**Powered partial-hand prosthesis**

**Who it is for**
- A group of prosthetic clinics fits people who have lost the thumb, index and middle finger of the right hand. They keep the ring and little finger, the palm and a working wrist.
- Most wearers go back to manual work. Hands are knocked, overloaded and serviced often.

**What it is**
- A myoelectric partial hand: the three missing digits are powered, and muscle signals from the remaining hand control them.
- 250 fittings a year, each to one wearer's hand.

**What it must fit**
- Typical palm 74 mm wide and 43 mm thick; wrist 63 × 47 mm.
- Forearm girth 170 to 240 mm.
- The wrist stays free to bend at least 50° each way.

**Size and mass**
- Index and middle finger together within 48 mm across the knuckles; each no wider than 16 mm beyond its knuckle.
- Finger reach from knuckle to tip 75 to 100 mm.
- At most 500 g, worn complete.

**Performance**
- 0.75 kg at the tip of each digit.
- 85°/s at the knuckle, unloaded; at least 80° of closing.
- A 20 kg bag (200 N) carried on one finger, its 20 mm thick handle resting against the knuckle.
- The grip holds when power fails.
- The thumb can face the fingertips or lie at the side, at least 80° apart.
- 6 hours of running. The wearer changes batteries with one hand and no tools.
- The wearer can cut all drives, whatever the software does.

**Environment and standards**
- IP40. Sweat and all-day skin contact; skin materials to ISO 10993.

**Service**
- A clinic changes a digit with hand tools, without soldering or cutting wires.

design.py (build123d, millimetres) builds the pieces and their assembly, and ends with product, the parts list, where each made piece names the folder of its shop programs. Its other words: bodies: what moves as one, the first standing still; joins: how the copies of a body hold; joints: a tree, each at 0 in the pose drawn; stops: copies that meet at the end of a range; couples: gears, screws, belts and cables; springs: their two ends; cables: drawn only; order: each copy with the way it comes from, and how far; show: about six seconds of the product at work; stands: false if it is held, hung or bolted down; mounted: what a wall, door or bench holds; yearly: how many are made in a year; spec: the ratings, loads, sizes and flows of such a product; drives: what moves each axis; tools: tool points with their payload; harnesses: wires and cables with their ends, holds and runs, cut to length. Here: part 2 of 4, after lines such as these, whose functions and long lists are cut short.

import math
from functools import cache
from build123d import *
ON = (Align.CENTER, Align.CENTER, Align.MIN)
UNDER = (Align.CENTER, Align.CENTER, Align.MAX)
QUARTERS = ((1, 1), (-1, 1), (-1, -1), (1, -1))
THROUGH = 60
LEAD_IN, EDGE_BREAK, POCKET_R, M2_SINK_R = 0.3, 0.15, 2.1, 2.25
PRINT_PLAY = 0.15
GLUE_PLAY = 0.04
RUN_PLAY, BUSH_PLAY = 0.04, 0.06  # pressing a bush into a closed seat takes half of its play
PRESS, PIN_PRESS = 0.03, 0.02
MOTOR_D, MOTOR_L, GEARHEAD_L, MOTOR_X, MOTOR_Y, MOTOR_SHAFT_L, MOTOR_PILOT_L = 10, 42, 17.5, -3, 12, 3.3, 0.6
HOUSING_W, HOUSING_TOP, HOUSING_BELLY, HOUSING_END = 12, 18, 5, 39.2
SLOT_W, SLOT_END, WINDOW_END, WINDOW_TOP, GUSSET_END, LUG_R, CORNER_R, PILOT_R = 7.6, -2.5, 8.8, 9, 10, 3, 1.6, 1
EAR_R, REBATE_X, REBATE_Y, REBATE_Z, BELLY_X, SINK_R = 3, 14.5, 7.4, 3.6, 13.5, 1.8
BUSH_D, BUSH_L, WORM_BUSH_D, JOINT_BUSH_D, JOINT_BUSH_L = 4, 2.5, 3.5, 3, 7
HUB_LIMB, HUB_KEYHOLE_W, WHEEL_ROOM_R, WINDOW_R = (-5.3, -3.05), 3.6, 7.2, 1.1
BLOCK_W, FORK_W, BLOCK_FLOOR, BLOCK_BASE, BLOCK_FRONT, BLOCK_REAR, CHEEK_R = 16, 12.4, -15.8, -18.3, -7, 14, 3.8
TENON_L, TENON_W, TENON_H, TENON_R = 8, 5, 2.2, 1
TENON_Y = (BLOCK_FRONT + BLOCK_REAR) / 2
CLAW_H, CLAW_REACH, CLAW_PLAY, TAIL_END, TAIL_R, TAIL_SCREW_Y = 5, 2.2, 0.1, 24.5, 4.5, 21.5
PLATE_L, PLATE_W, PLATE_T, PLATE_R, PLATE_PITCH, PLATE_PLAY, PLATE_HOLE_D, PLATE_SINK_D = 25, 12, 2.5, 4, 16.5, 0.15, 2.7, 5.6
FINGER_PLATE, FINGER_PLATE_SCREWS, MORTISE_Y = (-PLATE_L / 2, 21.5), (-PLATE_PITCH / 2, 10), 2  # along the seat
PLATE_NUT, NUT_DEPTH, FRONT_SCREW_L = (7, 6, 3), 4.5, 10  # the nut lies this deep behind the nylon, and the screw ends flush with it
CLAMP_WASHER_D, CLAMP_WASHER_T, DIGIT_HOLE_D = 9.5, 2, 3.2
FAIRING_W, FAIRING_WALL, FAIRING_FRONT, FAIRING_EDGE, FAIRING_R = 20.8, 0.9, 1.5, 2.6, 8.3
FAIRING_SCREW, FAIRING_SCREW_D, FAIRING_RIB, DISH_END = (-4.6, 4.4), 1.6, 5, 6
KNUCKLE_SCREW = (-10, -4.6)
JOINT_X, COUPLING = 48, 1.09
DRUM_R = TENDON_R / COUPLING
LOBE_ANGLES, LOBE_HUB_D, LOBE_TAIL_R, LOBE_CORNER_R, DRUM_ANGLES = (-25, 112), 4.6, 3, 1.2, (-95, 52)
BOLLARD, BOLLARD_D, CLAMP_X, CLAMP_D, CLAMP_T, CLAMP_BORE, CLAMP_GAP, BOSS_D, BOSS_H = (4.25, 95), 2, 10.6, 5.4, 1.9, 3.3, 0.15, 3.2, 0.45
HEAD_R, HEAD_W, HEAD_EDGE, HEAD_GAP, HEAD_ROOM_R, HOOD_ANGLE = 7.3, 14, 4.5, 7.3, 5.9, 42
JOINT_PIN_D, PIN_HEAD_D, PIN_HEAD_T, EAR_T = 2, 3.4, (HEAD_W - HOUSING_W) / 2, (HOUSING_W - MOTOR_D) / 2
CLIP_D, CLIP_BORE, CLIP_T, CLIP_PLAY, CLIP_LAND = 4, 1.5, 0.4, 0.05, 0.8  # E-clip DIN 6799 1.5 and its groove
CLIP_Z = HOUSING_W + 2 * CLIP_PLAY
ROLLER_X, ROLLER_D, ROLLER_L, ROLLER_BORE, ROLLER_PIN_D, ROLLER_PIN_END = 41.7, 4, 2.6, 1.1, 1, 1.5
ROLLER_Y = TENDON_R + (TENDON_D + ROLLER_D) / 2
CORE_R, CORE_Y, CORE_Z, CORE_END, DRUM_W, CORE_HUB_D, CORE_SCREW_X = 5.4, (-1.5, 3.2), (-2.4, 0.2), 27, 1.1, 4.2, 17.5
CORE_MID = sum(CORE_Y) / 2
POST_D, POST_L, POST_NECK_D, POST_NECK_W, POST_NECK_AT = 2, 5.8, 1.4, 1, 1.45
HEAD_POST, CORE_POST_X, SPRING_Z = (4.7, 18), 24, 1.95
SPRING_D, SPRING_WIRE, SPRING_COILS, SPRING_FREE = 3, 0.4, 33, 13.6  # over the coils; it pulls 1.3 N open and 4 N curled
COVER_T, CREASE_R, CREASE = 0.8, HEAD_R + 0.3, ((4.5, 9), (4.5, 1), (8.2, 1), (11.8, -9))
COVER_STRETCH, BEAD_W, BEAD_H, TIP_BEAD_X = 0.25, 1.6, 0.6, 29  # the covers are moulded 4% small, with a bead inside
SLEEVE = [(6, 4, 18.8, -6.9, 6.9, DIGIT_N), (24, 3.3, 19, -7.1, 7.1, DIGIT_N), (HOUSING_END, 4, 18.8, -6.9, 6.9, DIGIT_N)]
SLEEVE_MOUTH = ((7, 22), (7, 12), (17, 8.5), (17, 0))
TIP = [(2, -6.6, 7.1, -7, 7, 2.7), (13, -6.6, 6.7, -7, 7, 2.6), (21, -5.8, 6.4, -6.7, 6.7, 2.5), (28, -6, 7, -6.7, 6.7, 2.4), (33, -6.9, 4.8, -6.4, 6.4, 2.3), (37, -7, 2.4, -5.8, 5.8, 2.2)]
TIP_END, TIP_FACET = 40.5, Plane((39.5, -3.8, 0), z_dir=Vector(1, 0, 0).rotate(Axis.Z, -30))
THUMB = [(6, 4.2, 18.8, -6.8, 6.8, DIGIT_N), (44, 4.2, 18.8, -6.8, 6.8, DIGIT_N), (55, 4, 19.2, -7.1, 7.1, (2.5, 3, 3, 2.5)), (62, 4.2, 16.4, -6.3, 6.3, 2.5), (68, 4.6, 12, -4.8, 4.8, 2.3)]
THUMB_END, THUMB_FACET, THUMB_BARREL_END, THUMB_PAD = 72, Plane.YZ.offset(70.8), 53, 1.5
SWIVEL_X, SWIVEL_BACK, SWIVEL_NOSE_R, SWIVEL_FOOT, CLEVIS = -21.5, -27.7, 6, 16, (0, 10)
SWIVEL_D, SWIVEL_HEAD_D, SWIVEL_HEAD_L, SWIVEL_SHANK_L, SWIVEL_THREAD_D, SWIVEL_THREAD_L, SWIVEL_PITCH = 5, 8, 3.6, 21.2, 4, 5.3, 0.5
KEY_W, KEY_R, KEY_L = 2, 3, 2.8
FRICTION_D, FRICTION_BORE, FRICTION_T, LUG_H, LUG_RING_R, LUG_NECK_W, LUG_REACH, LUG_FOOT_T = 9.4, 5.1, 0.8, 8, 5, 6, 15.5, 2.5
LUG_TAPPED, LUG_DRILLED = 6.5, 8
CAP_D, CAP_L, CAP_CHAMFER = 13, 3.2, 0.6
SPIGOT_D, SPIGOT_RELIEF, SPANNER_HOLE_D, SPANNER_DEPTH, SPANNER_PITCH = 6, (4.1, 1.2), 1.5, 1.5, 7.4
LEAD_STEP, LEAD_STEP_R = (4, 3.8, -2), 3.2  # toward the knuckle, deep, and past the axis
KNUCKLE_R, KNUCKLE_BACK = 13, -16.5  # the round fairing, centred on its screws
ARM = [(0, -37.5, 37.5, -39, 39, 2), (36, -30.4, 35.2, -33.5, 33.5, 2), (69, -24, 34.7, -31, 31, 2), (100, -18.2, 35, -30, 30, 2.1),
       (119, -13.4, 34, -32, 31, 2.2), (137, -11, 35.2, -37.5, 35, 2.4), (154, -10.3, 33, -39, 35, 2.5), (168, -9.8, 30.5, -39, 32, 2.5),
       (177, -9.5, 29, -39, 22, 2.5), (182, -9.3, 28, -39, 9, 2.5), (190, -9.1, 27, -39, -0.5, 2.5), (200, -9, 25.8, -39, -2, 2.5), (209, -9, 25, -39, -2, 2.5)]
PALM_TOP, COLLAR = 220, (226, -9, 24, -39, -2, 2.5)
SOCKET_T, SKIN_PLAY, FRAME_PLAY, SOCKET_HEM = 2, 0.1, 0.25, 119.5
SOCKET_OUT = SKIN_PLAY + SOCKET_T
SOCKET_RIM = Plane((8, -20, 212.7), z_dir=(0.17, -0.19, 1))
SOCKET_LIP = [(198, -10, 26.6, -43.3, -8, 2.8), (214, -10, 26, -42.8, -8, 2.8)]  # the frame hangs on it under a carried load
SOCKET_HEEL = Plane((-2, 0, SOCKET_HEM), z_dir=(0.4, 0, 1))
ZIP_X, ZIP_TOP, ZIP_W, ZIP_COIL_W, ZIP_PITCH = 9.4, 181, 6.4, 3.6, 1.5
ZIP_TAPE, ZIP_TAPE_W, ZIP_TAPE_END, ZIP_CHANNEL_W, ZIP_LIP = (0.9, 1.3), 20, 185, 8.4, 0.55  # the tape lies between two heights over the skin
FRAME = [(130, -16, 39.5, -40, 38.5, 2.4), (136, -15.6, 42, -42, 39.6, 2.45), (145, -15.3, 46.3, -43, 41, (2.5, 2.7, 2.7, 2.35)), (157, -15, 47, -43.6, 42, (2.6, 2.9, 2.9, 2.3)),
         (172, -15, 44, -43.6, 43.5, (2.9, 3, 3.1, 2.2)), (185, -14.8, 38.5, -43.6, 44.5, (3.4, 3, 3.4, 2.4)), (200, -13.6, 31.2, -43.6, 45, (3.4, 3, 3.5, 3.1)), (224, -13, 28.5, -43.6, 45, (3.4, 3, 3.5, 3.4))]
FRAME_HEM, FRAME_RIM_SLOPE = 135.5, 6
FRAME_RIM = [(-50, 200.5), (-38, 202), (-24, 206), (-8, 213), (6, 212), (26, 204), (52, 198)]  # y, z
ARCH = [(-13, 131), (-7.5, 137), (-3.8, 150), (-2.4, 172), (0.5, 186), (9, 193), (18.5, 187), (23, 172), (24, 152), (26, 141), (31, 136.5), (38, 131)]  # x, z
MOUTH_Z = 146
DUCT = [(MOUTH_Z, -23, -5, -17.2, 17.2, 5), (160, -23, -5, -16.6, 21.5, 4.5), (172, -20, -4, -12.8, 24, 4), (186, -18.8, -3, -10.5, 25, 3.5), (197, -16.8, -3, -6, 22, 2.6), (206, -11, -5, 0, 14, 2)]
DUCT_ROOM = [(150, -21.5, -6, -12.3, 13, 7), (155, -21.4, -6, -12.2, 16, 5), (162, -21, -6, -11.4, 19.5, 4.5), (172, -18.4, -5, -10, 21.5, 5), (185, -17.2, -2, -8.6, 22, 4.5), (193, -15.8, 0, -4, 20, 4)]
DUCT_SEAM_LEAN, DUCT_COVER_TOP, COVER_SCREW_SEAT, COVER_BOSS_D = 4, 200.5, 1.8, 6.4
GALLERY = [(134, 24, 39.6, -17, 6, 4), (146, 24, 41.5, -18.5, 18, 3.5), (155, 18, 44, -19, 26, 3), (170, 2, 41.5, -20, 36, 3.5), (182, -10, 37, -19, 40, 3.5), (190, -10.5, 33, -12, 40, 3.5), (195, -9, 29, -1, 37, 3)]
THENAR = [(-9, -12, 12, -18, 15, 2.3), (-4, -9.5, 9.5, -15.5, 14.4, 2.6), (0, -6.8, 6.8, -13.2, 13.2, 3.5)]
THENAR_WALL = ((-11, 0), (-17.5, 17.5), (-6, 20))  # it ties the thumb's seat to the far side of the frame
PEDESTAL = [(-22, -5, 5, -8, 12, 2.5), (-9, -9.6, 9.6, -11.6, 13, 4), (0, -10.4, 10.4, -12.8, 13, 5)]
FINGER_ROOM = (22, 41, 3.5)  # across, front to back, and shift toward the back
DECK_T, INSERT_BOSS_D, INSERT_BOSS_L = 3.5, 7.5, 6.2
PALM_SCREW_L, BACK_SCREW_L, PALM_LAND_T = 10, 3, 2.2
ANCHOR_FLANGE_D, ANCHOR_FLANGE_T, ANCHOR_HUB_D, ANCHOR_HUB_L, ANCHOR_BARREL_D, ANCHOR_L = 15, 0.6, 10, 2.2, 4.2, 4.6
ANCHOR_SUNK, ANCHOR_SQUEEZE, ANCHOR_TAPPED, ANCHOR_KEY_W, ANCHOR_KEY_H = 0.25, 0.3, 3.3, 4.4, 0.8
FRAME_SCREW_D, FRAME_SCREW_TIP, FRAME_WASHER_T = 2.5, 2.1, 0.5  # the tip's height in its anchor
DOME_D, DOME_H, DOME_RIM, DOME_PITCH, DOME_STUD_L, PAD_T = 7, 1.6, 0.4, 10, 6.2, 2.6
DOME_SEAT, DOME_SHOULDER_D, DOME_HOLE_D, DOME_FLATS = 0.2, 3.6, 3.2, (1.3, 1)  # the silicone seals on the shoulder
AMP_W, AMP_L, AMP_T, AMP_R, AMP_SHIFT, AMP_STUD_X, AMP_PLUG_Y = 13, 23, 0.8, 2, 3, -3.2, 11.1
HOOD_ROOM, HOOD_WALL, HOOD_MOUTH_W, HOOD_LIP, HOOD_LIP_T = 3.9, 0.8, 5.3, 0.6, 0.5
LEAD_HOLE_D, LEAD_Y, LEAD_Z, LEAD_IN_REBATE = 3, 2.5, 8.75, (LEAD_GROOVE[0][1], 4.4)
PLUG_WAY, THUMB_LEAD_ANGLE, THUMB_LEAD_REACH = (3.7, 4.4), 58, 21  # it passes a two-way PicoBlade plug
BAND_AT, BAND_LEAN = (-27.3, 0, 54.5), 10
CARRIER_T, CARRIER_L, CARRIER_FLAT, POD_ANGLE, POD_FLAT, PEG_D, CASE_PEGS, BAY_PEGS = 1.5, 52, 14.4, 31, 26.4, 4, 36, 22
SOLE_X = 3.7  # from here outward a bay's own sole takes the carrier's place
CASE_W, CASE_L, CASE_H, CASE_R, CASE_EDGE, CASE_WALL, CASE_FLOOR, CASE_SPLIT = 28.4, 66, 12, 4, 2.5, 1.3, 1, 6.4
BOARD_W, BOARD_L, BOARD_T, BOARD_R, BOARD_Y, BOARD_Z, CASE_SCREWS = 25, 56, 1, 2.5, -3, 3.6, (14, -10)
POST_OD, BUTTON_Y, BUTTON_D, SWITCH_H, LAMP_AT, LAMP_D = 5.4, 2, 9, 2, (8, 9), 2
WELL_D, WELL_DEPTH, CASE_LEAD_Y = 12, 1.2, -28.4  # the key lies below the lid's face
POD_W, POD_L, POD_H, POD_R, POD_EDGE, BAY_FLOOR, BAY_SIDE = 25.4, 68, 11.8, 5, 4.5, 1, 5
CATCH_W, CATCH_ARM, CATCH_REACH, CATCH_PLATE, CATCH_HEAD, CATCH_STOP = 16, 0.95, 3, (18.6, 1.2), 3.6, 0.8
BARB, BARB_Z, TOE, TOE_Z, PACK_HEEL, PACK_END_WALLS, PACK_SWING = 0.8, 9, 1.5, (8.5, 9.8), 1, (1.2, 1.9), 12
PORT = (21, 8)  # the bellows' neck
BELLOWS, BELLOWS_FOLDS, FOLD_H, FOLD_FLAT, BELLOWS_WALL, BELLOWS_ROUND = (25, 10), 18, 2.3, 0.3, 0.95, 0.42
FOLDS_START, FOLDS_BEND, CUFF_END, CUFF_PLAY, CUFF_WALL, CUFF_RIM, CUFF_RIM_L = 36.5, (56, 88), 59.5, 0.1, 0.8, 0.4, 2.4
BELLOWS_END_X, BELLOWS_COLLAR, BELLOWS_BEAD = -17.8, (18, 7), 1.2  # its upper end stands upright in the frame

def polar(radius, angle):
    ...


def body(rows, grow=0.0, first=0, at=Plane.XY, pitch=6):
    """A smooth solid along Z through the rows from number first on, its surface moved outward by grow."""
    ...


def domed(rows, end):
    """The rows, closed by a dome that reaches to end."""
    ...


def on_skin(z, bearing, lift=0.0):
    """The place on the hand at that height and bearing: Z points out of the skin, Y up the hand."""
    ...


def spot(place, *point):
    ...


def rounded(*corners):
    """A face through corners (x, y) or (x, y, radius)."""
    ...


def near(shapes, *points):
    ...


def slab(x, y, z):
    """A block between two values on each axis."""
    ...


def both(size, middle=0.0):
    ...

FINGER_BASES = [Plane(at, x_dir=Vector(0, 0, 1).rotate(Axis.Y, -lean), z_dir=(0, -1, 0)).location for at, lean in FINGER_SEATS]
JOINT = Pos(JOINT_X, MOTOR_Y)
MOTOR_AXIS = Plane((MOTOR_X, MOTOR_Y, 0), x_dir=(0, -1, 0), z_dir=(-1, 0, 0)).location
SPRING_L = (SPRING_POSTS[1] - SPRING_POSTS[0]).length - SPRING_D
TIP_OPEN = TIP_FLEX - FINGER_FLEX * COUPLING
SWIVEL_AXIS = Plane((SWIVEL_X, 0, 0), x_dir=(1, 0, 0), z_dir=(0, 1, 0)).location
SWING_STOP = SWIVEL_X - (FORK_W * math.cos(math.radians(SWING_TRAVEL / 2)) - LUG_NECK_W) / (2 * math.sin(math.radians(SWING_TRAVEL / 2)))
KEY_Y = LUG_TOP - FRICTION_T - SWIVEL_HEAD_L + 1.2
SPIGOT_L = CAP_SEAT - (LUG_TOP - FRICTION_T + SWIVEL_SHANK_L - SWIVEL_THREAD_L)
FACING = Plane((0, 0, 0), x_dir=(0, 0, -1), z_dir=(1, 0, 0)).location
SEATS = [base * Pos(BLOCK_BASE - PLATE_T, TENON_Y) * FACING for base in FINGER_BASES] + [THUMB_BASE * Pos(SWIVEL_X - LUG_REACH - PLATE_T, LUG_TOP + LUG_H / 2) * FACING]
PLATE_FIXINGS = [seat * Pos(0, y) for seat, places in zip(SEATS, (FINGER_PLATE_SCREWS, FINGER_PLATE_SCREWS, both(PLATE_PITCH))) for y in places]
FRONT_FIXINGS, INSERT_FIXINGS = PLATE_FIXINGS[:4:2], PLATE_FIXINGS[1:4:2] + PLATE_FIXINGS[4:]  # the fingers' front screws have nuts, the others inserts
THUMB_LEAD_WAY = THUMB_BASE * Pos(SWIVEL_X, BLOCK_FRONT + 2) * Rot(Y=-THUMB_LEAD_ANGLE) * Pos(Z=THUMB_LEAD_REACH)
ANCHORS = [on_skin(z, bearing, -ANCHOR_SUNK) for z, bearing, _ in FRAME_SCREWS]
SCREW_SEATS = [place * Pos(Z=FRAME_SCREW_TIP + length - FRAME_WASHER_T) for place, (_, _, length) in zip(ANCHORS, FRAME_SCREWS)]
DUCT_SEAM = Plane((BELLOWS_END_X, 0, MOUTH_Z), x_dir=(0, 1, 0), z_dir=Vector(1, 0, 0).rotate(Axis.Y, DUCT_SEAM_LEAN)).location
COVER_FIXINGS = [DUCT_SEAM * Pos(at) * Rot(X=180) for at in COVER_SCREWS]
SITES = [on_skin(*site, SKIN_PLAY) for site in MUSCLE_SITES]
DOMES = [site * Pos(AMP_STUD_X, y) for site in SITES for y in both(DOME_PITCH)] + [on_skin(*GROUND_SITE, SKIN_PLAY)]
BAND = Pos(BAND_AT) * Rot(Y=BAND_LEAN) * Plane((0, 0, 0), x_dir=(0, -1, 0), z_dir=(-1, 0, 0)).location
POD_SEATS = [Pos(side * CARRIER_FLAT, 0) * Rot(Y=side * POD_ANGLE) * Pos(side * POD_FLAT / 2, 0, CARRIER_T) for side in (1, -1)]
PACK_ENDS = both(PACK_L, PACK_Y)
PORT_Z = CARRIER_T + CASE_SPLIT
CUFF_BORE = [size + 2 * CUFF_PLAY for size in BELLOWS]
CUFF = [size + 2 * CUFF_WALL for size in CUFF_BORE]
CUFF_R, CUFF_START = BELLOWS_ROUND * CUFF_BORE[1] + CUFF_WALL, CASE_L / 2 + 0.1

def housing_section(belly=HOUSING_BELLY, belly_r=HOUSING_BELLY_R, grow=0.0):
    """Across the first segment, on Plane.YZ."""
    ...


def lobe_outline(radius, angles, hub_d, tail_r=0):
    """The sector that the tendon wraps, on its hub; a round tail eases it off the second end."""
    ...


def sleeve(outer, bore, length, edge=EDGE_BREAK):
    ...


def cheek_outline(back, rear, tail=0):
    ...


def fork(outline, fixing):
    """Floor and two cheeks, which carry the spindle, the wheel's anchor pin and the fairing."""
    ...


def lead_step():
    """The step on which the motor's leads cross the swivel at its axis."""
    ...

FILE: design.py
@cache
def make_thumb_block():
    with BuildPart() as block:
        add(fork(cheek_outline(SWIVEL_BACK, SWIVEL_FOOT), FAIRING_SCREW))
        fillet(block.edges().filter_by(Axis.Y).group_by(Axis.X)[0], SWIVEL_NOSE_R)
        add(slab((-THROUGH, SWING_STOP), CLEVIS, both(THROUGH)), mode=Mode.SUBTRACT)  # its two edges stop the swing
        with BuildSketch(Plane.YZ.offset(BLOCK_FLOOR)):
            with Locations((sum(CLEVIS) / 2, 0)):
                RectangleRounded(CLEVIS[1] - CLEVIS[0], FORK_W, CORNER_R)
        extrude(amount=-THROUGH, mode=Mode.SUBTRACT)
        with Locations(SWIVEL_AXIS):
            Hole(SWIVEL_D / 2)
            with Locations(Pos(Z=BLOCK_FRONT) * Rot(X=180)):
                CounterSinkHole(SWIVEL_HEAD_D / 2, SWIVEL_HEAD_D / 2 + LEAD_IN, LUG_H, 90)
        extrude(lead_step(), LEAD_STEP[1], dir=(0, 1, 0), mode=Mode.SUBTRACT)
        with Locations((SWIVEL_X, KEY_Y)):
            Cylinder(KEY_W / 2, BLOCK_W, align=UNDER, mode=Mode.SUBTRACT)
    return block.part


def lug_outline():
    foot, neck = LUG_FOOT_T - LUG_REACH, LUG_NECK_W / 2
    with BuildSketch() as outline:
        add(rounded((0, neck), (foot, neck, POCKET_R), (foot, PLATE_W / 2, 0.6), (-LUG_REACH - TENON_H, PLATE_W / 2), (-LUG_REACH - TENON_H, -PLATE_W / 2), (foot, -PLATE_W / 2, 0.6), (foot, -neck, POCKET_R), (0, -neck)))
        Circle(LUG_RING_R)
        fillet(near(outline.vertices(), (-LUG_RING_R, neck), (-LUG_RING_R, -neck)), POCKET_R)
    return outline.face()


@cache
def make_swivel_lug():
    with BuildPart() as lug:
        extrude(lug_outline(), LUG_H, dir=(0, 0, 1))
        for side in ((TENON_W / 2, PLATE_W), (-PLATE_W, -TENON_W / 2)):
            add(slab((-THROUGH, -LUG_REACH), side, both(THROUGH)), mode=Mode.SUBTRACT)
        with Locations((0, 0, LUG_H)):
            CounterSinkHole(SWIVEL_D / 2, SWIVEL_D / 2 + LEAD_IN, counter_sink_angle=90)
        with Locations(Pos(-LUG_REACH - TENON_H, 0, LUG_H / 2) * FACING):
            Cylinder(1.5, LUG_TAPPED, align=ON, mode=Mode.SUBTRACT)
            Cylinder(1.25, LUG_DRILLED, align=ON, mode=Mode.SUBTRACT)
    return lug.part


def headed(head_d, head_l, shank_d, shank_l, edge):
    """Head below z = 0, shank above it."""
    with BuildPart() as pin:
        Cylinder(head_d / 2, head_l, align=UNDER)
        Cylinder(shank_d / 2, shank_l, align=ON)
        rims = pin.edges().filter_by(GeomType.CIRCLE).sort_by(Axis.Z)
        chamfer([rims[0], rims[-1]], edge)
    return pin.part


@cache
def make_swivel_pin():
    with BuildPart() as pin:
        add(headed(SWIVEL_HEAD_D - RUN_PLAY, SWIVEL_HEAD_L, SWIVEL_THREAD_D, SWIVEL_SHANK_L, LEAD_IN))
        Cylinder((SWIVEL_D - RUN_PLAY) / 2, SWIVEL_SHANK_L - SWIVEL_THREAD_L, align=ON)
        with BuildSketch(Plane.XY.offset(-SWIVEL_HEAD_L)):  # keyway: the pin turns with the block, and follows the washers' wear
            SlotArc(Edge.make_line((0, KEY_R), (0, SWIVEL_HEAD_D)), KEY_W)
        extrude(amount=KEY_L, mode=Mode.SUBTRACT)
    return pin.part


@cache
def make_swivel_cap():
    """A nut for a pin spanner. Its spigot guides the disc springs and is tightened against the pin's shoulder, which fixes their force."""
    with BuildPart() as cap:
        add(sleeve(CAP_D, 0, CAP_L, CAP_CHAMFER))
        Cylinder(SPIGOT_D / 2, SPIGOT_L, align=UNDER)
        with Locations(Pos(Z=-SPIGOT_L) * Rot(X=180)):
            CounterBoreHole(SWIVEL_THREAD_D / 2, SPIGOT_RELIEF[0] / 2, SPIGOT_RELIEF[1])
        with Locations(*((x, 0, CAP_L) for x in both(SPANNER_PITCH))):
            Hole(SPANNER_HOLE_D / 2, SPANNER_DEPTH)
    return cap.part


@cache
def make_friction_washer():
    return sleeve(FRICTION_D, FRICTION_BORE, FRICTION_T, 0)


def plate_outline(ends=both(PLATE_L), mortise=0):
    with BuildSketch() as outline:
        with Locations((0, sum(ends) / 2)):
            RectangleRounded(PLATE_W, ends[1] - ends[0], PLATE_R)
        with Locations((0, mortise)):
            Rectangle(TENON_W + PLATE_PLAY, TENON_L + PLATE_PLAY, mode=Mode.SUBTRACT)
    return outline.face()


@cache
def make_mounting_plate():
    with BuildPart() as plate:
        extrude(plate_outline(), PLATE_T)
        with Locations(*((0, y, PLATE_T) for y in both(PLATE_PITCH))):
            CounterSinkHole(PLATE_HOLE_D / 2, PLATE_SINK_D / 2, counter_sink_angle=90)
    return plate.part


@cache
def make_finger_plate():
    with BuildPart() as plate:
        extrude(plate_outline(FINGER_PLATE, MORTISE_Y), PLATE_T)
        with Locations(*((0, y, PLATE_T) for y in FINGER_PLATE_SCREWS)):
            CounterSinkHole(PLATE_HOLE_D / 2, PLATE_SINK_D / 2, counter_sink_angle=90)
        with Locations((0, TAIL_SCREW_Y - TENON_Y)):
            Hole(1.5)
    return plate.part


@cache
def make_plate_nut():
    """A tapped bar behind the nylon, on which the front screw of a finger's plate pulls; its slot keeps it from turning."""
    with BuildPart() as nut:
        Box(*PLATE_NUT, align=UNDER)
        Hole(2.5 / 2)
    return nut.part


@cache
def make_digit_washer():
    """Thick enough to bridge the thumb plate's mortise."""
    return sleeve(CLAMP_WASHER_D, DIGIT_HOLE_D, CLAMP_WASHER_T)


def fairing(outline, back, lip, fixing):
    """Two cheeks joined by a front wall that ends at lip; one cheek is dished for the motor's leads."""
    gap = BLOCK_W + PRINT_PLAY
    with BuildPart() as shell:
        for inset, mode in ((0, Mode.ADD), (FAIRING_WALL, Mode.SUBTRACT)):
            with BuildPart(mode=mode) as form:
                extrude(Face(outline.outer_wire().offset_2d(-inset)) if inset else outline, FAIRING_W / 2 - inset, both=True)
                fillet(form.edges().filter_by(Plane.XY), FAIRING_EDGE - inset)
                if inset:
                    add(slab(both(THROUGH), (BLOCK_FRONT + 0.7, DISH_END), (0, THROUGH)), mode=Mode.INTERSECT)
                    with BuildSketch():
                        SlotArc(Edge.make_line(fixing, (fixing[0], math.copysign(THROUGH, fixing[1]))), FAIRING_RIB)
                    extrude(amount=FAIRING_W, mode=Mode.SUBTRACT)
        split(bisect_by=Plane.YZ.offset(back))
        add(slab(both(THROUGH), (BLOCK_FRONT - PRINT_PLAY / 2, THROUGH), both(gap)), mode=Mode.SUBTRACT)
        add(slab((lip, THROUGH), both(THROUGH), both(gap)), mode=Mode.SUBTRACT)
        with Locations(*(Pos(*fixing) * Rot(X=turn) * Pos(Z=FAIRING_W / 2) for turn in (0, 180))):
            CounterSinkHole(FAIRING_SCREW_D / 2 + PRINT_PLAY, SINK_R, FAIRING_W / 2, 90)
    return shell.part


@cache
def make_finger_fairing():
    front, rear, skirt = BLOCK_FRONT - FAIRING_FRONT, BLOCK_REAR + 2, BLOCK_BASE - PLATE_T + 0.2
    outline = rounded((-30, front, 3), (FAIRING_R, front, FAIRING_R - 1), (FAIRING_R, 6, 8), (-6, rear, 12), (-30, rear, 3))
    return fairing(outline, skirt, -1.6, KNUCKLE_SCREW).cut(slab((-THROUGH, BLOCK_BASE + 0.1), both(THROUGH), both(PLATE_W + 0.4)))


@cache
def make_thumb_fairing():
    (x, y), r = FAIRING_SCREW, KNUCKLE_R
    drum = rounded((x - r, y - r, r - 2), (x + r, y - r, r - 0.5), (x + r, y + r, r - 0.5), (x - r, y + r, r - 2))
    with BuildPart() as shell:
        add(fairing(drum, KNUCKLE_BACK, -0.5, FAIRING_SCREW))
        add(slab((-THROUGH, -10), (BLOCK_FRONT + 0.7, -3), (0, FAIRING_W / 2 - FAIRING_WALL)), mode=Mode.SUBTRACT)  # notch for the motor leads
    return shell.part


# Middle joint and tips.
def ear_seat(shape):
    """The shape, let in for the housing's two ears and the motor's leads, and bored for the joint pin."""
    with BuildPart() as ears:
        with BuildSketch():
            with Locations(((HOUSING_END + JOINT_X) / 2, MOTOR_Y)):
                SlotCenterToCenter(JOINT_X - HOUSING_END, 2 * EAR_R + PRINT_PLAY)
            with Locations((HOUSING_END, MOTOR_Y)):
                RegularPolygon(EAR_R + CORNER_R, 4)
        extrude(amount=HEAD_W, both=True)
        extrude(Plane.YZ * housing_section(grow=PRINT_PLAY / 2), THROUGH, mode=Mode.INTERSECT)
        with Locations(MOTOR_AXIS):
            Cylinder((MOTOR_D - PRINT_PLAY) / 2, THROUGH, align=UNDER, mode=Mode.SUBTRACT)
    with BuildPart() as part:
        add(shape)
        add(ears.part, mode=Mode.SUBTRACT)
        with BuildSketch(Plane.YZ.offset(HOUSING_END)):
            SlotArc(Edge.make_line((MOTOR_Y + 1, 2.2), (REBATE_Y - 0.7, REBATE_Z + 0.4)), 2.8)
        extrude(amount=2.4, mode=Mode.SUBTRACT)
        with Locations(JOINT):
            Hole(JOINT_PIN_D / 2 + PRINT_PLAY)
    return part.part


@cache
def make_joint_head():
    """The knuckle of the middle joint: it closes the motor's bore and hoods the fingertip core."""
    with BuildPart() as blank:
        with Locations(JOINT):
            Cylinder(HEAD_R, HEAD_W)
        fillet(blank.edges().filter_by(GeomType.CIRCLE), HEAD_EDGE)
        with BuildPart():
            extrude(Plane.YZ.offset(HOUSING_END) * housing_section(grow=COVER_T + 0.1), JOINT_X - HOUSING_END)
            split(bisect_by=Plane((JOINT_X, MOTOR_Y - EAR_R - 1, 0), z_dir=(-1, 1, 0)))
    with BuildPart() as head:
        add(ear_seat(blank.part))
        with BuildSketch(JOINT):
            Circle(HEAD_ROOM_R)
            Polygon((0, 0), (-4, 0), (-4.3, -5), (-6, -10), (15, -10), polar(15, HOOD_ANGLE), align=None)
        extrude(amount=HEAD_GAP / 2, both=True, mode=Mode.SUBTRACT)
        with BuildSketch(JOINT * Rot(Z=-TIP_OPEN) * Pos(Z=CORE_Z[0] + PRINT_PLAY)):  # a tongue of the hood stops the core when the finger is straight
            Circle(HEAD_R - 0.05)
            Circle(HEAD_ROOM_R, mode=Mode.SUBTRACT)
            Polygon((0, CORE_Y[1]), (HEAD_R, CORE_Y[1]), (HEAD_R, HEAD_R), (EAR_R, HEAD_R), align=None, mode=Mode.INTERSECT)
        extrude(amount=CORE_Z[1] - CORE_Z[0] - PRINT_PLAY)
        add(slab((0, JOINT_X), (0, ROLLER_Y + ROLLER_D / 2 + 0.3), (-HEAD_GAP / 2, ROLLER_L + 0.2 - HEAD_GAP / 2)), mode=Mode.SUBTRACT)
        with Locations((ROLLER_X, ROLLER_Y, ROLLER_PIN_END)):
            Cylinder(ROLLER_BORE / 2, HEAD_W, align=UNDER, mode=Mode.SUBTRACT)
        with Locations(JOINT * Pos(polar(*HEAD_POST))):
            Cylinder(POST_D / 2 + GLUE_PLAY, HEAD_W, align=ON, mode=Mode.SUBTRACT)
        with Locations(JOINT * Pos(Z=(HOUSING_W - EAR_T) / 2)):  # the pin's head and clip bear on the ears; the clip goes in from the palm side
            Cylinder(PIN_HEAD_D / 2 + PRINT_PLAY, HEAD_W, align=ON, mode=Mode.SUBTRACT)
        with BuildSketch(JOINT * Pos(Z=(EAR_T - HOUSING_W) / 2)):
            SlotArc(Edge.make_line((0, 0), (0, -HEAD_R)), CLIP_D + 4 * PRINT_PLAY)
        extrude(amount=-HEAD_W, mode=Mode.SUBTRACT)
    return head.part


@cache
def make_joint_pin():
    """Head and E-clip keep it in; its neck is pressed into the first ear, so that it doesn't turn, and its shank slides through the bush and the second."""
    with BuildPart() as pin:
        add(headed(PIN_HEAD_D, PIN_HEAD_T, JOINT_PIN_D - PIN_PRESS, CLIP_Z + CLIP_T + CLIP_LAND, EDGE_BREAK))
        Cylinder((JOINT_PIN_D + PIN_PRESS) / 2, EAR_T, align=ON)
        with Locations((0, 0, CLIP_Z - CLIP_PLAY)):
            add(sleeve(CLIP_D, CLIP_BORE, CLIP_T + CLIP_PLAY, 0), mode=Mode.SUBTRACT)
    return pin.part


def core_outline():
    with BuildSketch() as outline:
        Circle(CORE_R, align=Align.CENTER)
        add(rounded((0, CORE_Y[0]), (CORE_END, CORE_Y[0], 1.5), (CORE_END, CORE_Y[1], 1.5), (0, CORE_Y[1])))
        fillet(near(outline.vertices(), *((CORE_R, y) for y in CORE_Y)), WINDOW_R)
    return outline.face()


@cache
def make_fingertip_core():
    with BuildPart() as core:
        extrude(Pos(Z=CORE_Z[0]) * core_outline(), CORE_Z[1] - CORE_Z[0], dir=(0, 0, 1))
        extrude(Pos(Z=CORE_Z[0]) * lobe_outline(DRUM_R, DRUM_ANGLES, CORE_HUB_D), DRUM_W, dir=(0, 0, -1))
        for at, d, height in ((polar(*BOLLARD), BOLLARD_D, DRUM_W), (Vector(CLAMP_X, CORE_MID), BOSS_D, BOSS_H)):  # the tendon turns back round the bollard to the clamp's boss
            with Locations(at + (0, 0, CORE_Z[0])):
                Cylinder(d / 2, height, align=UNDER)
        for at, d in (((0, 0), JOINT_BUSH_D), ((CLAMP_X, CORE_MID), 2), ((CORE_SCREW_X, CORE_MID), 2), ((CORE_POST_X, CORE_MID), POST_D)):
            with Locations(at):
                Hole(d / 2)
    return core.part


@cache
def make_tendon_clamp():
    """It squeezes a strand flat on each side of the core's boss; the screw's head clears the boss even when the clamp lies on the bare blade."""
    with BuildPart() as clamp:
        add(sleeve(CLAMP_D, 0, CLAMP_T))
        with Locations((0, 0, CLAMP_T)):
            CounterSinkHole(CLAMP_BORE / 2, M2_SINK_R, counter_sink_angle=90)
    return clamp.part


@cache
def make_spring_post():
    with BuildPart() as post:
        add(sleeve(POST_D + PIN_PRESS, 0, POST_L))
        with Locations((0, 0, POST_L - POST_NECK_AT - POST_NECK_W / 2)):
            add(sleeve(2 * POST_D, POST_NECK_D, POST_NECK_W, 0), mode=Mode.SUBTRACT)
    return post.part


@cache
def make_return_spring():
    return sleeve(SPRING_D, SPRING_D - 2 * SPRING_WIRE, SPRING_L, 0)


def bead(rows, grow, start):
    """The ring that is taken out of a digit's end for the bead of its cover."""
    return slab((start, start + BEAD_W), both(THROUGH), both(THROUGH)) - body(rows, grow - BEAD_H, at=Plane.YZ, pitch=4)


def tip_body(grow=0.0):
    """The fingertip's outside or, smaller, what its cover lies on."""
    form = body(domed(TIP, TIP_END), grow, at=Plane.YZ, pitch=3).split(TIP_FACET.offset(grow), Keep.BOTTOM)
    return form - bead(TIP, grow, TIP_BEAD_X) if grow else form


def creased(shape):
    """The shape, cut back to clear the joint head and, when curled, the first segment."""
    with BuildPart() as part:
        add(shape)
        with BuildSketch():
            Circle(CREASE_R)
            add(rounded((-5, CREASE[0][1]), *CREASE, (-5, CREASE[-1][1])))
        extrude(amount=HEAD_W, both=True, mode=Mode.SUBTRACT)
    return part.part


@cache
def make_tip_shell():
    with BuildPart() as shell:
        add(creased(tip_body(-COVER_T)))
        add(slab((0, CORE_END + PRINT_PLAY), both(CORE_Y[1] - CORE_Y[0] + PRINT_PLAY, CORE_MID), (CORE_Z[0], CORE_Z[1] + PRINT_PLAY)), mode=Mode.SUBTRACT)
        with BuildSketch(Plane.XY.offset(CORE_Z[1])):  # room for the spring
            add(rounded((0, -1.2), (CORE_POST_X + 2.2, -1.2), (CORE_POST_X + 2.2, 2.6), (0, 6.4)))
        extrude(amount=SPRING_D + 0.5, mode=Mode.SUBTRACT)
        add(slab((0, CLAMP_X + 4), both(CLAMP_D + 2 * PRINT_PLAY, CORE_MID), (CORE_Z[0] - CLAMP_GAP - CLAMP_T - PRINT_PLAY, CORE_Z[0])), mode=Mode.SUBTRACT)  # room for the clamp and the knot
        with BuildSketch(Plane.XY.offset(CORE_Z[0])):  # way in for the tendon
            add(rounded((0, 0), (CLAMP_X, 0), (CLAMP_X, CORE_Y[1]), (0, CORE_R + 1)))
        extrude(amount=-DRUM_W, mode=Mode.SUBTRACT)
        with Locations(Pos(CORE_SCREW_X, CORE_MID, CORE_Z[1] - 5) * Rot(X=180)):
            CounterSinkHole(1.1, M2_SINK_R, 3, 90)
    return shell.part


@cache
def make_tip_cover():
    with BuildPart() as cover:
        add(creased(tip_body()))
        add(tip_body(-COVER_T - COVER_STRETCH), mode=Mode.SUBTRACT)
    return cover.part


def cover_form(rows):
    """The outside of a cover on the first segment; its mouth is cut back on the palm side."""
    with BuildPart() as form:
        add(body(rows, at=Plane.YZ, pitch=4))
        split(bisect_by=THUMB_FACET, keep=Keep.BOTTOM)
        extrude(rounded((0, SLEEVE_MOUTH[0][1]), *SLEEVE_MOUTH, (0, 0)), HEAD_W, both=True, mode=Mode.SUBTRACT)
    return form.part


def barrel(start, end, grow=-COVER_STRETCH):
    return Solid.extrude(Plane.YZ.offset(start) * housing_section(grow=grow), (end - start, 0, 0))


@cache
def make_finger_cover():
    with BuildPart() as cover:
        add(cover_form(SLEEVE))
        add(barrel(0, THROUGH), mode=Mode.SUBTRACT)
    return cover.part


def thumb_form(start, grow=-COVER_STRETCH):
    with BuildPart() as form:
        add(body(domed(THUMB, THUMB_END), grow - THUMB_PAD, first=1, at=Plane.YZ, pitch=4))
        split(bisect_by=THUMB_FACET.offset(grow - THUMB_PAD), keep=Keep.BOTTOM)
        add(bead(THUMB, grow - THUMB_PAD, THUMB_BARREL_END), mode=Mode.SUBTRACT)
        add(barrel(start, THUMB_BARREL_END, grow))
    return form.part


@cache
def make_thumb_tip():
    return ear_seat(thumb_form(HOUSING_END, 0))


@cache
def make_thumb_cover():
    with BuildPart() as cover:
        add(cover_form(domed(THUMB, THUMB_END)))
        add(thumb_form(0), mode=Mode.SUBTRACT)
    return cover.part


# Socket and frame.
@cache
def hand_form(grow):
    return body(ARM + [COLLAR], grow, first=3)


def above_frame():
    with BuildPart() as room:
        with BuildSketch(Plane.YZ.offset(ZIP_X)):
            with BuildLine():
                Spline(*FRAME_RIM)
                Polyline(FRAME_RIM[-1], (FRAME_RIM[-1][0], 250), (FRAME_RIM[0][0], 250), FRAME_RIM[0])
            make_face()
        extrude(amount=THROUGH, dir=Vector(1, 0, 0).rotate(Axis.Y, FRAME_RIM_SLOPE), both=True)
    return room.part


def zip_strip(width, top):
    """The room up the little-finger edge."""
    return slab(both(width, ZIP_X), (-THROUGH, -20), (SOCKET_HEM, top))


@cache
def zip_tape():
    return (hand_form(ZIP_TAPE[1]) & zip_strip(ZIP_TAPE_W, ZIP_TAPE_END)) - hand_form(ZIP_TAPE[0])


def zip_coil():
    count = round((ZIP_TOP - SOCKET_HEM) / ZIP_PITCH) * 2
    line = [(on_skin(z, 268).position.Y, z) for z in (SOCKET_HEM + (ZIP_TOP - SOCKET_HEM) * i / count for i in range(count + 1))]
    inner, outer = [(y - sum(ZIP_TAPE) / 2, z) for y, z in line], [(y - SOCKET_OUT - 0.3 * (1 + i % 2), z) for i, (y, z) in enumerate(line)]
    with BuildPart() as coil:
        with BuildSketch(Plane.YZ.offset(ZIP_X)):
            with BuildLine():
                Spline(*inner[:-1:8], inner[-1])
                Polyline(inner[0], *outer, inner[-1])
            make_face()
        extrude(amount=ZIP_COIL_W / 2, both=True)
    return coil.part


def hood_outline(wall):
    return Pos(0, AMP_SHIFT) * rounded(*((x * (AMP_W / 2 + wall), y * (AMP_L / 2 + wall), AMP_R + wall) for x, y in QUARTERS))

@cache
def socket_outside():
    """The socket before it is hollowed: its lip, pads for electrodes and anchors, the holes, and the slider's channel behind two loose lips."""
    with BuildPart() as form:
        add(body(SOCKET_LIP))
        add(Pos(Z=FRAME_PLAY) * above_frame(), mode=Mode.INTERSECT)
        add(hand_form(SOCKET_OUT))
        split(bisect_by=Plane.XY.offset(SOCKET_HEM))
        split(bisect_by=SOCKET_HEEL)
        split(bisect_by=SOCKET_RIM, keep=Keep.BOTTOM)
        with BuildSketch(*(site * Pos(Z=PAD_T) for site in SITES)):
            add(hood_outline(HOOD_WALL))
        extrude(amount=-2 * PAD_T)
        with BuildSketch(*(site * Pos(Z=PAD_T - HOOD_LIP_T) for site in SITES)):  # a step for the hood's lip
            add(hood_outline(2 * HOOD_WALL))
            add(hood_outline(-HOOD_LIP), mode=Mode.SUBTRACT)
        extrude(amount=PAD_T, mode=Mode.SUBTRACT)
        with Locations(DOMES[-1]):
            Cylinder(DOME_D / 2 + 1, 2 * PAD_T)
        with Locations(*DOMES):
            Cylinder(DOME_HOLE_D / 2, 4 * PAD_T, mode=Mode.SUBTRACT)
        with Locations(*ANCHORS):
            Cylinder(ANCHOR_FLANGE_D / 2, ANCHOR_HUB_L + ANCHOR_SQUEEZE, align=ON)
            Cylinder(ANCHOR_HUB_D / 2, 2 * ANCHOR_L, mode=Mode.SUBTRACT)
        add(hand_form(SOCKET_OUT - ZIP_LIP) & zip_strip(ZIP_CHANNEL_W, ZIP_TOP), mode=Mode.SUBTRACT)
        add(zip_strip(ZIP_W, ZIP_TOP), mode=Mode.SUBTRACT)
    return form.part


def socket_inside():
    """The model of the hand, with flat seats for domes and anchors."""
    with BuildPart() as form:
        add(hand_form(SKIN_PLAY))
        with Locations(*(place * Pos(Z=DOME_SEAT) for place in DOMES)):
            Cylinder(DOME_D / 2 + 0.1, 3, align=UNDER)
        with Locations(*(place * Pos(Z=ANCHOR_FLANGE_T) for place in ANCHORS)):
            Cylinder(ANCHOR_FLANGE_D / 2, 3, align=UNDER)
    return form.part


@cache
def make_socket():
    with BuildPart() as socket:
        add(socket_outside())
        add(socket_inside(), mode=Mode.SUBTRACT)
        add(zip_tape(), mode=Mode.SUBTRACT)
    return socket.part


def behind_seam():
    return (DUCT_SEAM * slab(both(THROUGH), (-THROUGH, THROUGH), (-THROUGH, 0))).split(Plane.XY.offset(DUCT_COVER_TOP), Keep.BOTTOM)


def duct_room():
    """The duct's inside, round the bosses of the cover's two lower screws."""
    with BuildPart() as room:
        add(body(DUCT_ROOM))
        with Locations(*COVER_FIXINGS[:2]):
            Cylinder(COVER_BOSS_D / 2, THROUGH, mode=Mode.SUBTRACT)
    return room.part


def collar_mouth():
    """It takes the bellows' collar, and is open toward the socket, so that the back amplifier passes."""
    with BuildPart() as mouth:
        with BuildSketch(Plane.XY.offset(MOUTH_Z)):
            with Locations((BELLOWS_END_X + 3, 0)):
                RectangleRounded(BELLOWS_COLLAR[1] + 6, BELLOWS_COLLAR[0] + 0.1, 2.8)
        extrude(amount=8)
    return mouth.part


@cache
def make_frame():
    with BuildPart() as frame:
        add(body(FRAME))
        add(body(DUCT) - behind_seam())
        split(bisect_by=Plane.XY.offset(FRAME_HEM))
        add(above_frame(), mode=Mode.SUBTRACT)
        with BuildSketch(Plane.XZ):  # the arch round the zip
            with BuildLine():
                Spline(*ARCH)
                Line(ARCH[-1], ARCH[0])
            make_face()
        extrude(amount=THROUGH, dir=(0, -1, 0), mode=Mode.SUBTRACT)
        for seat in SEATS[:2]:
            add(body(PEDESTAL, at=Plane(seat * Pos(Z=0.5))))
        with Locations(*(seat * Pos(0, FINGER_ROOM[2]) for seat in SEATS[:2])):
            Box(*FINGER_ROOM[:2], THROUGH, align=ON, mode=Mode.SUBTRACT)
        add(body(GALLERY) - SEATS[2] * slab(*THENAR_WALL), mode=Mode.SUBTRACT)
        add(duct_room(), mode=Mode.SUBTRACT)
        with Locations(*COVER_FIXINGS):
            Cylinder(1.5, 4, align=UNDER, mode=Mode.SUBTRACT)
        for seat in SEATS[:2]:  # a deck and a boss carry the rear of each finger's plate
            add(seat * slab(both(PLATE_W), (0, FINGER_PLATE[1] + DECK_T), (-DECK_T, 0)))
            with Locations(seat * Pos(0, FINGER_PLATE_SCREWS[1])):
                Cylinder(INSERT_BOSS_D / 2, INSERT_BOSS_L, align=UNDER)
        add(body(THENAR, at=Plane(SEATS[2] * Pos(Z=0.3)), pitch=3))
        with BuildSketch(SEATS[2]):
            RectangleRounded(PLATE_W + 4, PLATE_L + 4, PLATE_R)
        extrude(amount=LUG_REACH, mode=Mode.SUBTRACT)
        add(hand_form(SOCKET_OUT + FRAME_PLAY), mode=Mode.SUBTRACT)
        add(slab((-THROUGH, 0), both(CUFF[0] + 0.4), (FRAME_HEM, MOUTH_Z)), mode=Mode.SUBTRACT)  # notch for the bellows' folds
        add(collar_mouth(), mode=Mode.SUBTRACT)
        with Locations(*(seat * Pos(0, MORTISE_Y - CLAW_REACH / 2) for seat in SEATS[:2])):  # pockets for the claws
            Box(TENON_W + 0.6, TENON_L + CLAW_REACH + 0.6, CLAW_H - PLATE_T + 0.4, align=UNDER, mode=Mode.SUBTRACT)
        with Locations(*(seat * Pos(0, TAIL_SCREW_Y - TENON_Y) for seat in SEATS[:2])):  # and for the tips of the fingers' screws
            Cylinder(DIGIT_HOLE_D / 2 + PRINT_PLAY, DECK_T / 2, align=UNDER, mode=Mode.SUBTRACT)
        with Locations(SEATS[2]):
            Cylinder(CLAMP_WASHER_D / 2 + 0.3, CLAMP_WASHER_T + 2.5, align=UNDER, mode=Mode.SUBTRACT)
        with Locations(*PLATE_FIXINGS):
            Cylinder(1.75, 5, align=UNDER, mode=Mode.SUBTRACT)
        for place in FRONT_FIXINGS:  # slots for the front screws' nuts, open toward the palm
            add(place * slab(both(PLATE_NUT[0] + 2 * PRINT_PLAY), (-15, PLATE_NUT[1] / 2 + PRINT_PLAY), (-NUT_DEPTH - PLATE_NUT[2] - PRINT_PLAY, -NUT_DEPTH)), mode=Mode.SUBTRACT)
        with BuildSketch(THUMB_LEAD_WAY, *(base * Pos(BLOCK_BASE - 10, LEAD_Y, LEAD_Z - 0.6) * FACING for base in FINGER_BASES)):
            RectangleRounded(*PLUG_WAY, 0.6)
        extrude(amount=10, both=True, mode=Mode.SUBTRACT)
        with Locations(ANCHORS[0] * Pos(Z=ANCHOR_HUB_L)):  # a boss backs the palm anchor's land and key slot where they reach into the gallery
            Cylinder(ANCHOR_FLANGE_D / 2, PALM_LAND_T, align=ON)
        with Locations(*(place * Pos(Z=ANCHOR_HUB_L) for place in ANCHORS)):  # flat lands, against which the anchors clamp the socket
            Cylinder(ANCHOR_FLANGE_D / 2, 1, align=ON)
            Cylinder(ANCHOR_FLANGE_D / 2 + 0.5, 3, align=UNDER, mode=Mode.SUBTRACT)
            Cylinder(ANCHOR_BARREL_D / 2 + 0.1, ANCHOR_L - ANCHOR_HUB_L + 0.5, align=ON, mode=Mode.SUBTRACT)
            Box(ANCHOR_HUB_D + 2 * PRINT_PLAY, ANCHOR_KEY_W + 2 * PRINT_PLAY, ANCHOR_KEY_H + PRINT_PLAY, align=ON, mode=Mode.SUBTRACT)
        with Locations(*SCREW_SEATS):
            Cylinder(FRAME_SCREW_D / 2 + 0.2, 14, align=UNDER, mode=Mode.SUBTRACT)
            Cylinder(3.3, 4, align=ON, mode=Mode.SUBTRACT)
    return frame.part


@cache
def make_duct_cover():  # its seam and screws lie on the back of the hand
    """It traps the bellows' collar. Behind it the wrist link unplugs from the digits and from the socket."""
    with BuildPart() as cover:
        add(body(DUCT))
        add(duct_room(), mode=Mode.SUBTRACT)
        add(collar_mouth(), mode=Mode.SUBTRACT)
        add(behind_seam(), mode=Mode.INTERSECT)
        with Locations(*(place * Pos(Z=COVER_SCREW_SEAT) for place in COVER_FIXINGS)):
            CounterSinkHole(1.1, M2_SINK_R, 2 * COVER_SCREW_SEAT, 90)
    return cover.part


@cache
def make_socket_anchor():
    """A blind nut, smooth toward the skin and keyed to the frame: its hub seats when the flange has squeezed the socket's pad by a sixth, and its barrel's end backs a short screw's washer."""
    with BuildPart() as anchor:
        Cylinder(ANCHOR_FLANGE_D / 2, ANCHOR_FLANGE_T, align=ON)
        chamfer(anchor.edges().sort_by(Axis.Z)[0], LEAD_IN)
        Cylinder(ANCHOR_HUB_D / 2, ANCHOR_HUB_L + ANCHOR_KEY_H, align=ON)
        with Locations(*((0, y, ANCHOR_HUB_L) for y in both(ANCHOR_KEY_W + ANCHOR_HUB_D))):
            Box(ANCHOR_HUB_D, ANCHOR_HUB_D, ANCHOR_KEY_H, align=ON, mode=Mode.SUBTRACT)
        Cylinder(ANCHOR_BARREL_D / 2, ANCHOR_L, align=ON)
        chamfer(anchor.edges().sort_by(Axis.Z)[-1], EDGE_BREAK)
        with Locations((0, 0, ANCHOR_L)):
            Hole(FRAME_SCREW_D / 2, ANCHOR_TAPPED)
            Hole(2.05 / 2, ANCHOR_L - ANCHOR_FLANGE_T)
    return anchor.part


@cache
def make_electrode_dome():
    """Its shoulder passes the socket's wall, so that the nut clamps metal on metal; it is held by two flats on the stud's end."""
    with BuildPart() as dome:
        with BuildSketch(Plane.XZ):
            with BuildLine():
                Polyline((DOME_D / 2, -DOME_RIM), (DOME_D / 2, 0), (1, 0), (1, DOME_STUD_L - LEAD_IN), (1 - LEAD_IN, DOME_STUD_L), (0, DOME_STUD_L), (0, -DOME_H))
                TangentArc((0, -DOME_H), (DOME_D / 2, -DOME_RIM), tangent=(1, 0))
            make_face()
        revolve(axis=Axis.Z)
        Cylinder(DOME_SHOULDER_D / 2, PAD_T - DOME_SEAT, align=ON)
        with Locations(*((0, y, DOME_STUD_L) for y in both(DOME_FLATS[0] + DOME_D))):
            Box(DOME_D, DOME_D, DOME_FLATS[1], align=UNDER, mode=Mode.SUBTRACT)
    return dome.part


@cache
def make_amplifier_hood():
    """It is stretched over the board, and shuts it and the nuts off from sweat; its lip seals between the board's edge and the socket's pad."""
    with BuildPart() as hood:
        extrude(Pos(Z=-HOOD_LIP_T) * hood_outline(HOOD_WALL), HOOD_LIP_T + HOOD_ROOM + HOOD_WALL)
        fillet(hood.edges().group_by(Axis.Z)[-1], HOOD_WALL)
        extrude(hood_outline(0), HOOD_ROOM, mode=Mode.SUBTRACT)
        extrude(hood_outline(-HOOD_LIP), -HOOD_LIP_T, mode=Mode.SUBTRACT)
        add(slab(both(HOOD_MOUTH_W), (0, AMP_L), (AMP_T, HOOD_ROOM)), mode=Mode.SUBTRACT)
    return hood.part


@cache
def make_amplifier_board():
    with BuildPart() as board:
        with BuildSketch():
            with Locations((0, AMP_SHIFT)):
                RectangleRounded(AMP_W, AMP_L, AMP_R)
            with Locations(*((AMP_STUD_X, y) for y in both(DOME_PITCH))):
                Circle(1.1, mode=Mode.SUBTRACT)
        extrude(amount=AMP_T)
    return board.part


# Forearm band.
def upright(height):
    """Where the bellows' upper end is at that height, in the band's Y and Z."""
    return tuple(spot(BAND.inverse(), BELLOWS_END_X, 0, height))[1:]


def bellows_spine(y):
    """It leaves the case along the forearm and eases over to stand upright."""
    t, (end, z) = min(max((y - FOLDS_BEND[0]) / (FOLDS_BEND[1] - FOLDS_BEND[0]), 0), 1), upright(MOUTH_Z)
    return PORT_Z + (z - (end - y) * math.tan(math.radians(BAND_LEAN)) - PORT_Z) * t * t * (3 - 2 * t)


def bellows_rows(inset=0.0):
    """Flange, neck, seat of the cuff, folds and beaded collar; with an inset, the bore, which runs past both ends."""
    wall, ledge, steps = CASE_L / 2 - CASE_WALL - 0.1, DUCT_ROOM[0][0] + 0.7, 2 * BELLOWS_FOLDS
    pitch = (upright(MOUTH_Z)[0] - FOLDS_START) / steps
    neck, flange, seat = ((PORT_Z, *sizes) for sizes in (PORT, (PORT[0] + 2.4, PORT[1] + 0.8), [size - GLUE_PLAY for size in CUFF_BORE]))

    def fold(n):
        y, sunk = FOLDS_START + n * pitch, 2 * FOLD_H * abs(n % 2 - 1)
        return y, bellows_spine(y), min(BELLOWS[0] - sunk, BELLOWS_COLLAR[0] + 2 * FOLD_H * (steps - n)), BELLOWS[1] - sunk

    def collar(height, bead=0.0):
        return *upright(height), BELLOWS_COLLAR[0] + 2 * bead, BELLOWS_COLLAR[1]
    folds = [fold(n) for i in range(steps) for n in (both(FOLD_FLAT / pitch, i) if i % 2 != bool(inset) else (i,))]  # each ridge, outside and inside, ends in a flat
    if inset:
        return [*((y, PORT_Z, *BELLOWS_COLLAR) for y in (wall - 12, FOLDS_START - 1)), *folds, collar(MOUTH_Z), collar(ledge + 8)]
    return [(wall - 1.1, *flange), (wall - 0.1, *flange), (wall, *neck), (CASE_L / 2, *neck), (CUFF_START, *seat), (FOLDS_START - 0.5, *seat), *folds,
            collar(MOUTH_Z), collar(ledge - 0.1), collar(ledge, BELLOWS_BEAD), collar(ledge + 2)]


def bellows_form(inset=0.0):
    with BuildPart() as form:
        for y, z, across, deep in bellows_rows(inset):
            with BuildSketch(Plane((0, y, z), x_dir=(1, 0, 0), z_dir=(0, 1, 0))):
                RectangleRounded(across - 2 * inset, deep - 2 * inset, BELLOWS_ROUND * deep - inset)
        loft(ruled=True)
    return form.part


@cache
def make_bellows():
    with BuildPart() as bellows:
        add(bellows_form())
        add(bellows_form(BELLOWS_WALL), mode=Mode.SUBTRACT)
    return bellows.part


@cache
def make_bellows_cuff():
    """A soft sleeve with a rolled rim, in which the lower folds slide."""
    length = CUFF_END - CUFF_START
    with BuildPart() as cuff:
        with BuildSketch(Plane.XY.offset(length)):
            RectangleRounded(*(size + 2 * CUFF_RIM for size in CUFF), CUFF_R + CUFF_RIM)
        extrude(amount=-CUFF_RIM_L)
        fillet(cuff.edges().filter_by(Plane.XY), CUFF_WALL)
        with BuildSketch():
            RectangleRounded(*CUFF, CUFF_R)
        extrude(amount=length - CUFF_RIM_L / 2)
        with BuildSketch():
            RectangleRounded(*CUFF_BORE, CUFF_R - CUFF_WALL)
        extrude(amount=length, mode=Mode.SUBTRACT)
    return cuff.part


def saddle_line():
    """The carrier's underside, from its middle outward."""
    fold = Vector(CARRIER_FLAT, 0)
    return fold, fold + polar(POD_FLAT / 2 + SOLE_X - PRINT_PLAY, -POD_ANGLE)


@cache
def make_band_carrier():
    """A rubber saddle that joins the case and both bays, and bends to the forearm."""
    (fold, end), lift = saddle_line(), polar(CARRIER_T, 90 - POD_ANGLE)
    knee = fold + (CARRIER_T * math.tan(math.radians(POD_ANGLE / 2)), CARRIER_T)
    with BuildPart() as carrier:
        with BuildSketch(Plane.XZ):
            Polygon((0, 0), fold, end, end + lift, knee, (0, CARRIER_T), align=None)
            mirror(about=Plane.YZ)
        extrude(amount=CARRIER_L / 2, both=True)
        with Locations(*(Pos(0, y, CARRIER_T) for y in both(CASE_PEGS)), *(seat * Pos(0, y) for seat in POD_SEATS for y in both(BAY_PEGS))):
            Cylinder(PEG_D / 2, BAY_FLOOR - 0.2, align=ON)
    return carrier.part


def case_shell():
    """The centre case before it is parted into tray and lid."""
    with BuildPart() as case:
        with BuildSketch():
            RectangleRounded(CASE_W, CASE_L, CASE_R)
        extrude(amount=CASE_H)
        fillet(case.edges().group_by(Axis.Z)[-1], CASE_EDGE)
        with BuildPart(mode=Mode.SUBTRACT) as room:
            with BuildSketch(Plane.XY.offset(CASE_FLOOR)):
                RectangleRounded(CASE_W - 2 * CASE_WALL, CASE_L - 2 * CASE_WALL, CASE_R - CASE_WALL - 1)
            extrude(amount=CASE_H - 2 * CASE_FLOOR)
            fillet(room.edges().group_by(Axis.Z)[-1], 1)
        with BuildSketch(Plane.XZ):
            with Locations((0, CASE_SPLIT)):
                RectangleRounded(*PORT, BELLOWS_ROUND * PORT[1])
        extrude(amount=-CASE_L, mode=Mode.SUBTRACT)
        with BuildSketch(Plane.YZ):  # ways for the battery leads
            with Locations((CASE_LEAD_Y, CASE_SPLIT)):
                SlotOverall(4.6, LEAD_HOLE_D + 0.4)
        extrude(amount=CASE_W, both=True, mode=Mode.SUBTRACT)
    return case.part


@cache
def make_centre_case():
    with BuildPart() as case:
        add(case_shell())
        split(bisect_by=Plane.XY.offset(CASE_SPLIT), keep=Keep.BOTTOM)
        with Locations(*((0, y, BOARD_Z) for y in CASE_SCREWS)):
            Cylinder(POST_OD / 2, BOARD_Z, align=UNDER)
            Hole(1.5)
        with Locations((0, BOARD_Y)):  # ledges under the board's edges
            with GridLocations(BOARD_W, BOARD_L - 14, 2, 2):
                Box(1.4, 4, BOARD_Z, align=ON)
        with GridLocations(0, CASE_PEGS, 1, 2):
            Cylinder(PEG_D / 2 + 0.05, CASE_FLOOR, align=ON, mode=Mode.SUBTRACT)
    return case.part


@cache
def make_case_lid():
    with BuildPart() as lid:
        add(case_shell())
        split(bisect_by=Plane.XY.offset(CASE_SPLIT))
        with Locations((0, 0, CASE_SPLIT - 1.2)):  # tongues that locate it in the tray
            with GridLocations(CASE_W - 2 * CASE_WALL - 1 - PRINT_PLAY, 30, 2, 2):
                Box(1, 6, CASE_H - CASE_SPLIT + 0.5, align=ON)
        with Locations(*((0, y, CASE_H) for y in CASE_SCREWS)):
            Cylinder(POST_OD / 2, CASE_H - BOARD_Z - BOARD_T, align=UNDER)
            with Locations((0, 0, -0.4)):
                CounterSinkHole(1.1, M2_SINK_R, counter_sink_angle=90)
        with Locations((0, BUTTON_Y, CASE_H)):
            Cylinder(WELL_D / 2 + CASE_FLOOR, WELL_DEPTH + CASE_FLOOR, align=UNDER)
            Hole(WELL_D / 2, WELL_DEPTH)
        for at, d in (((0, BUTTON_Y), BUTTON_D), (LAMP_AT, LAMP_D + 2 * PRINT_PLAY)):
            with Locations(at):
                Hole(d / 2)
    return lid.part


@cache
def make_power_button():
    """A silicone key: its grooved rim buttons into the lid, and its web lets the stem press the switch."""
    stem, r, top = CASE_H - WELL_DEPTH - CASE_FLOOR - BOARD_Z - BOARD_T - SWITCH_H - 0.25, BUTTON_D / 2, CASE_FLOOR + 0.7
    with BuildPart() as button:
        with BuildSketch(Plane.XZ):
            add(rounded((0, -stem), (1.2, -stem), (1.7, top - 0.8), (r - 1, top - 0.8), (r - 0.9, -0.7), (r + 0.8, -0.7), (r + 0.8, 0), (r, 0), (r, CASE_FLOOR),
                        (r + 0.5, CASE_FLOOR), (r + 0.5, top, 0.5), (0, top)))
        revolve(axis=Axis.Z)
    return button.part


@cache
def make_control_board():
    with BuildPart() as board:
        with BuildSketch():
            with Locations((0, BOARD_Y)):
                RectangleRounded(BOARD_W, BOARD_L, BOARD_R)
            with Locations(*((0, y) for y in CASE_SCREWS)):
                Circle(1.1, mode=Mode.SUBTRACT)
        extrude(amount=BOARD_T)
    return board.part


def pod_form():
    with BuildPart() as pod:
        with BuildSketch():
            RectangleRounded(POD_W, POD_L, POD_R)
        extrude(amount=POD_H)
        fillet(pod.edges().group_by(Axis.Z)[-1], POD_EDGE)
    return pod.part


def ledge(*corners, grow=0.0):
    """A bar across the pod, as wide as the catch, through corners (y, z)."""
    with BuildPart() as bar:
        with BuildSketch(Plane.YZ):
            add(rounded(*corners))
            if grow:
                offset(amount=grow, kind=Kind.INTERSECTION)
        extrude(amount=CATCH_W / 2 + 2 * grow, both=True)
    return bar.part


def pack_toe(grow=0.0):
    y, (low, high) = PACK_ENDS[0], TOE_Z
    return ledge((y, low), (y, high), (y - TOE, high), (y - TOE, low + LEAD_IN), grow=grow)


def pack_heel():
    """The wedge that is taken off the battery, so that it swings in about its toe; in the bay it takes the contacts' thrust."""
    y = PACK_ENDS[1]
    return Solid.extrude(Plane.YZ.offset(-POD_W) * rounded((y - PACK_HEEL, BAY_FLOOR), (y, BAY_FLOOR), (y, BARB_Z - 0.6)), (2 * POD_W, 0, 0))


def catch_barb(grow=0.0):
    y = PACK_ENDS[1]
    return ledge((y, BARB_Z), (y, BARB_Z + 1.5), (y - BARB, BARB_Z + LEAD_IN), (y - BARB, BARB_Z), grow=grow)
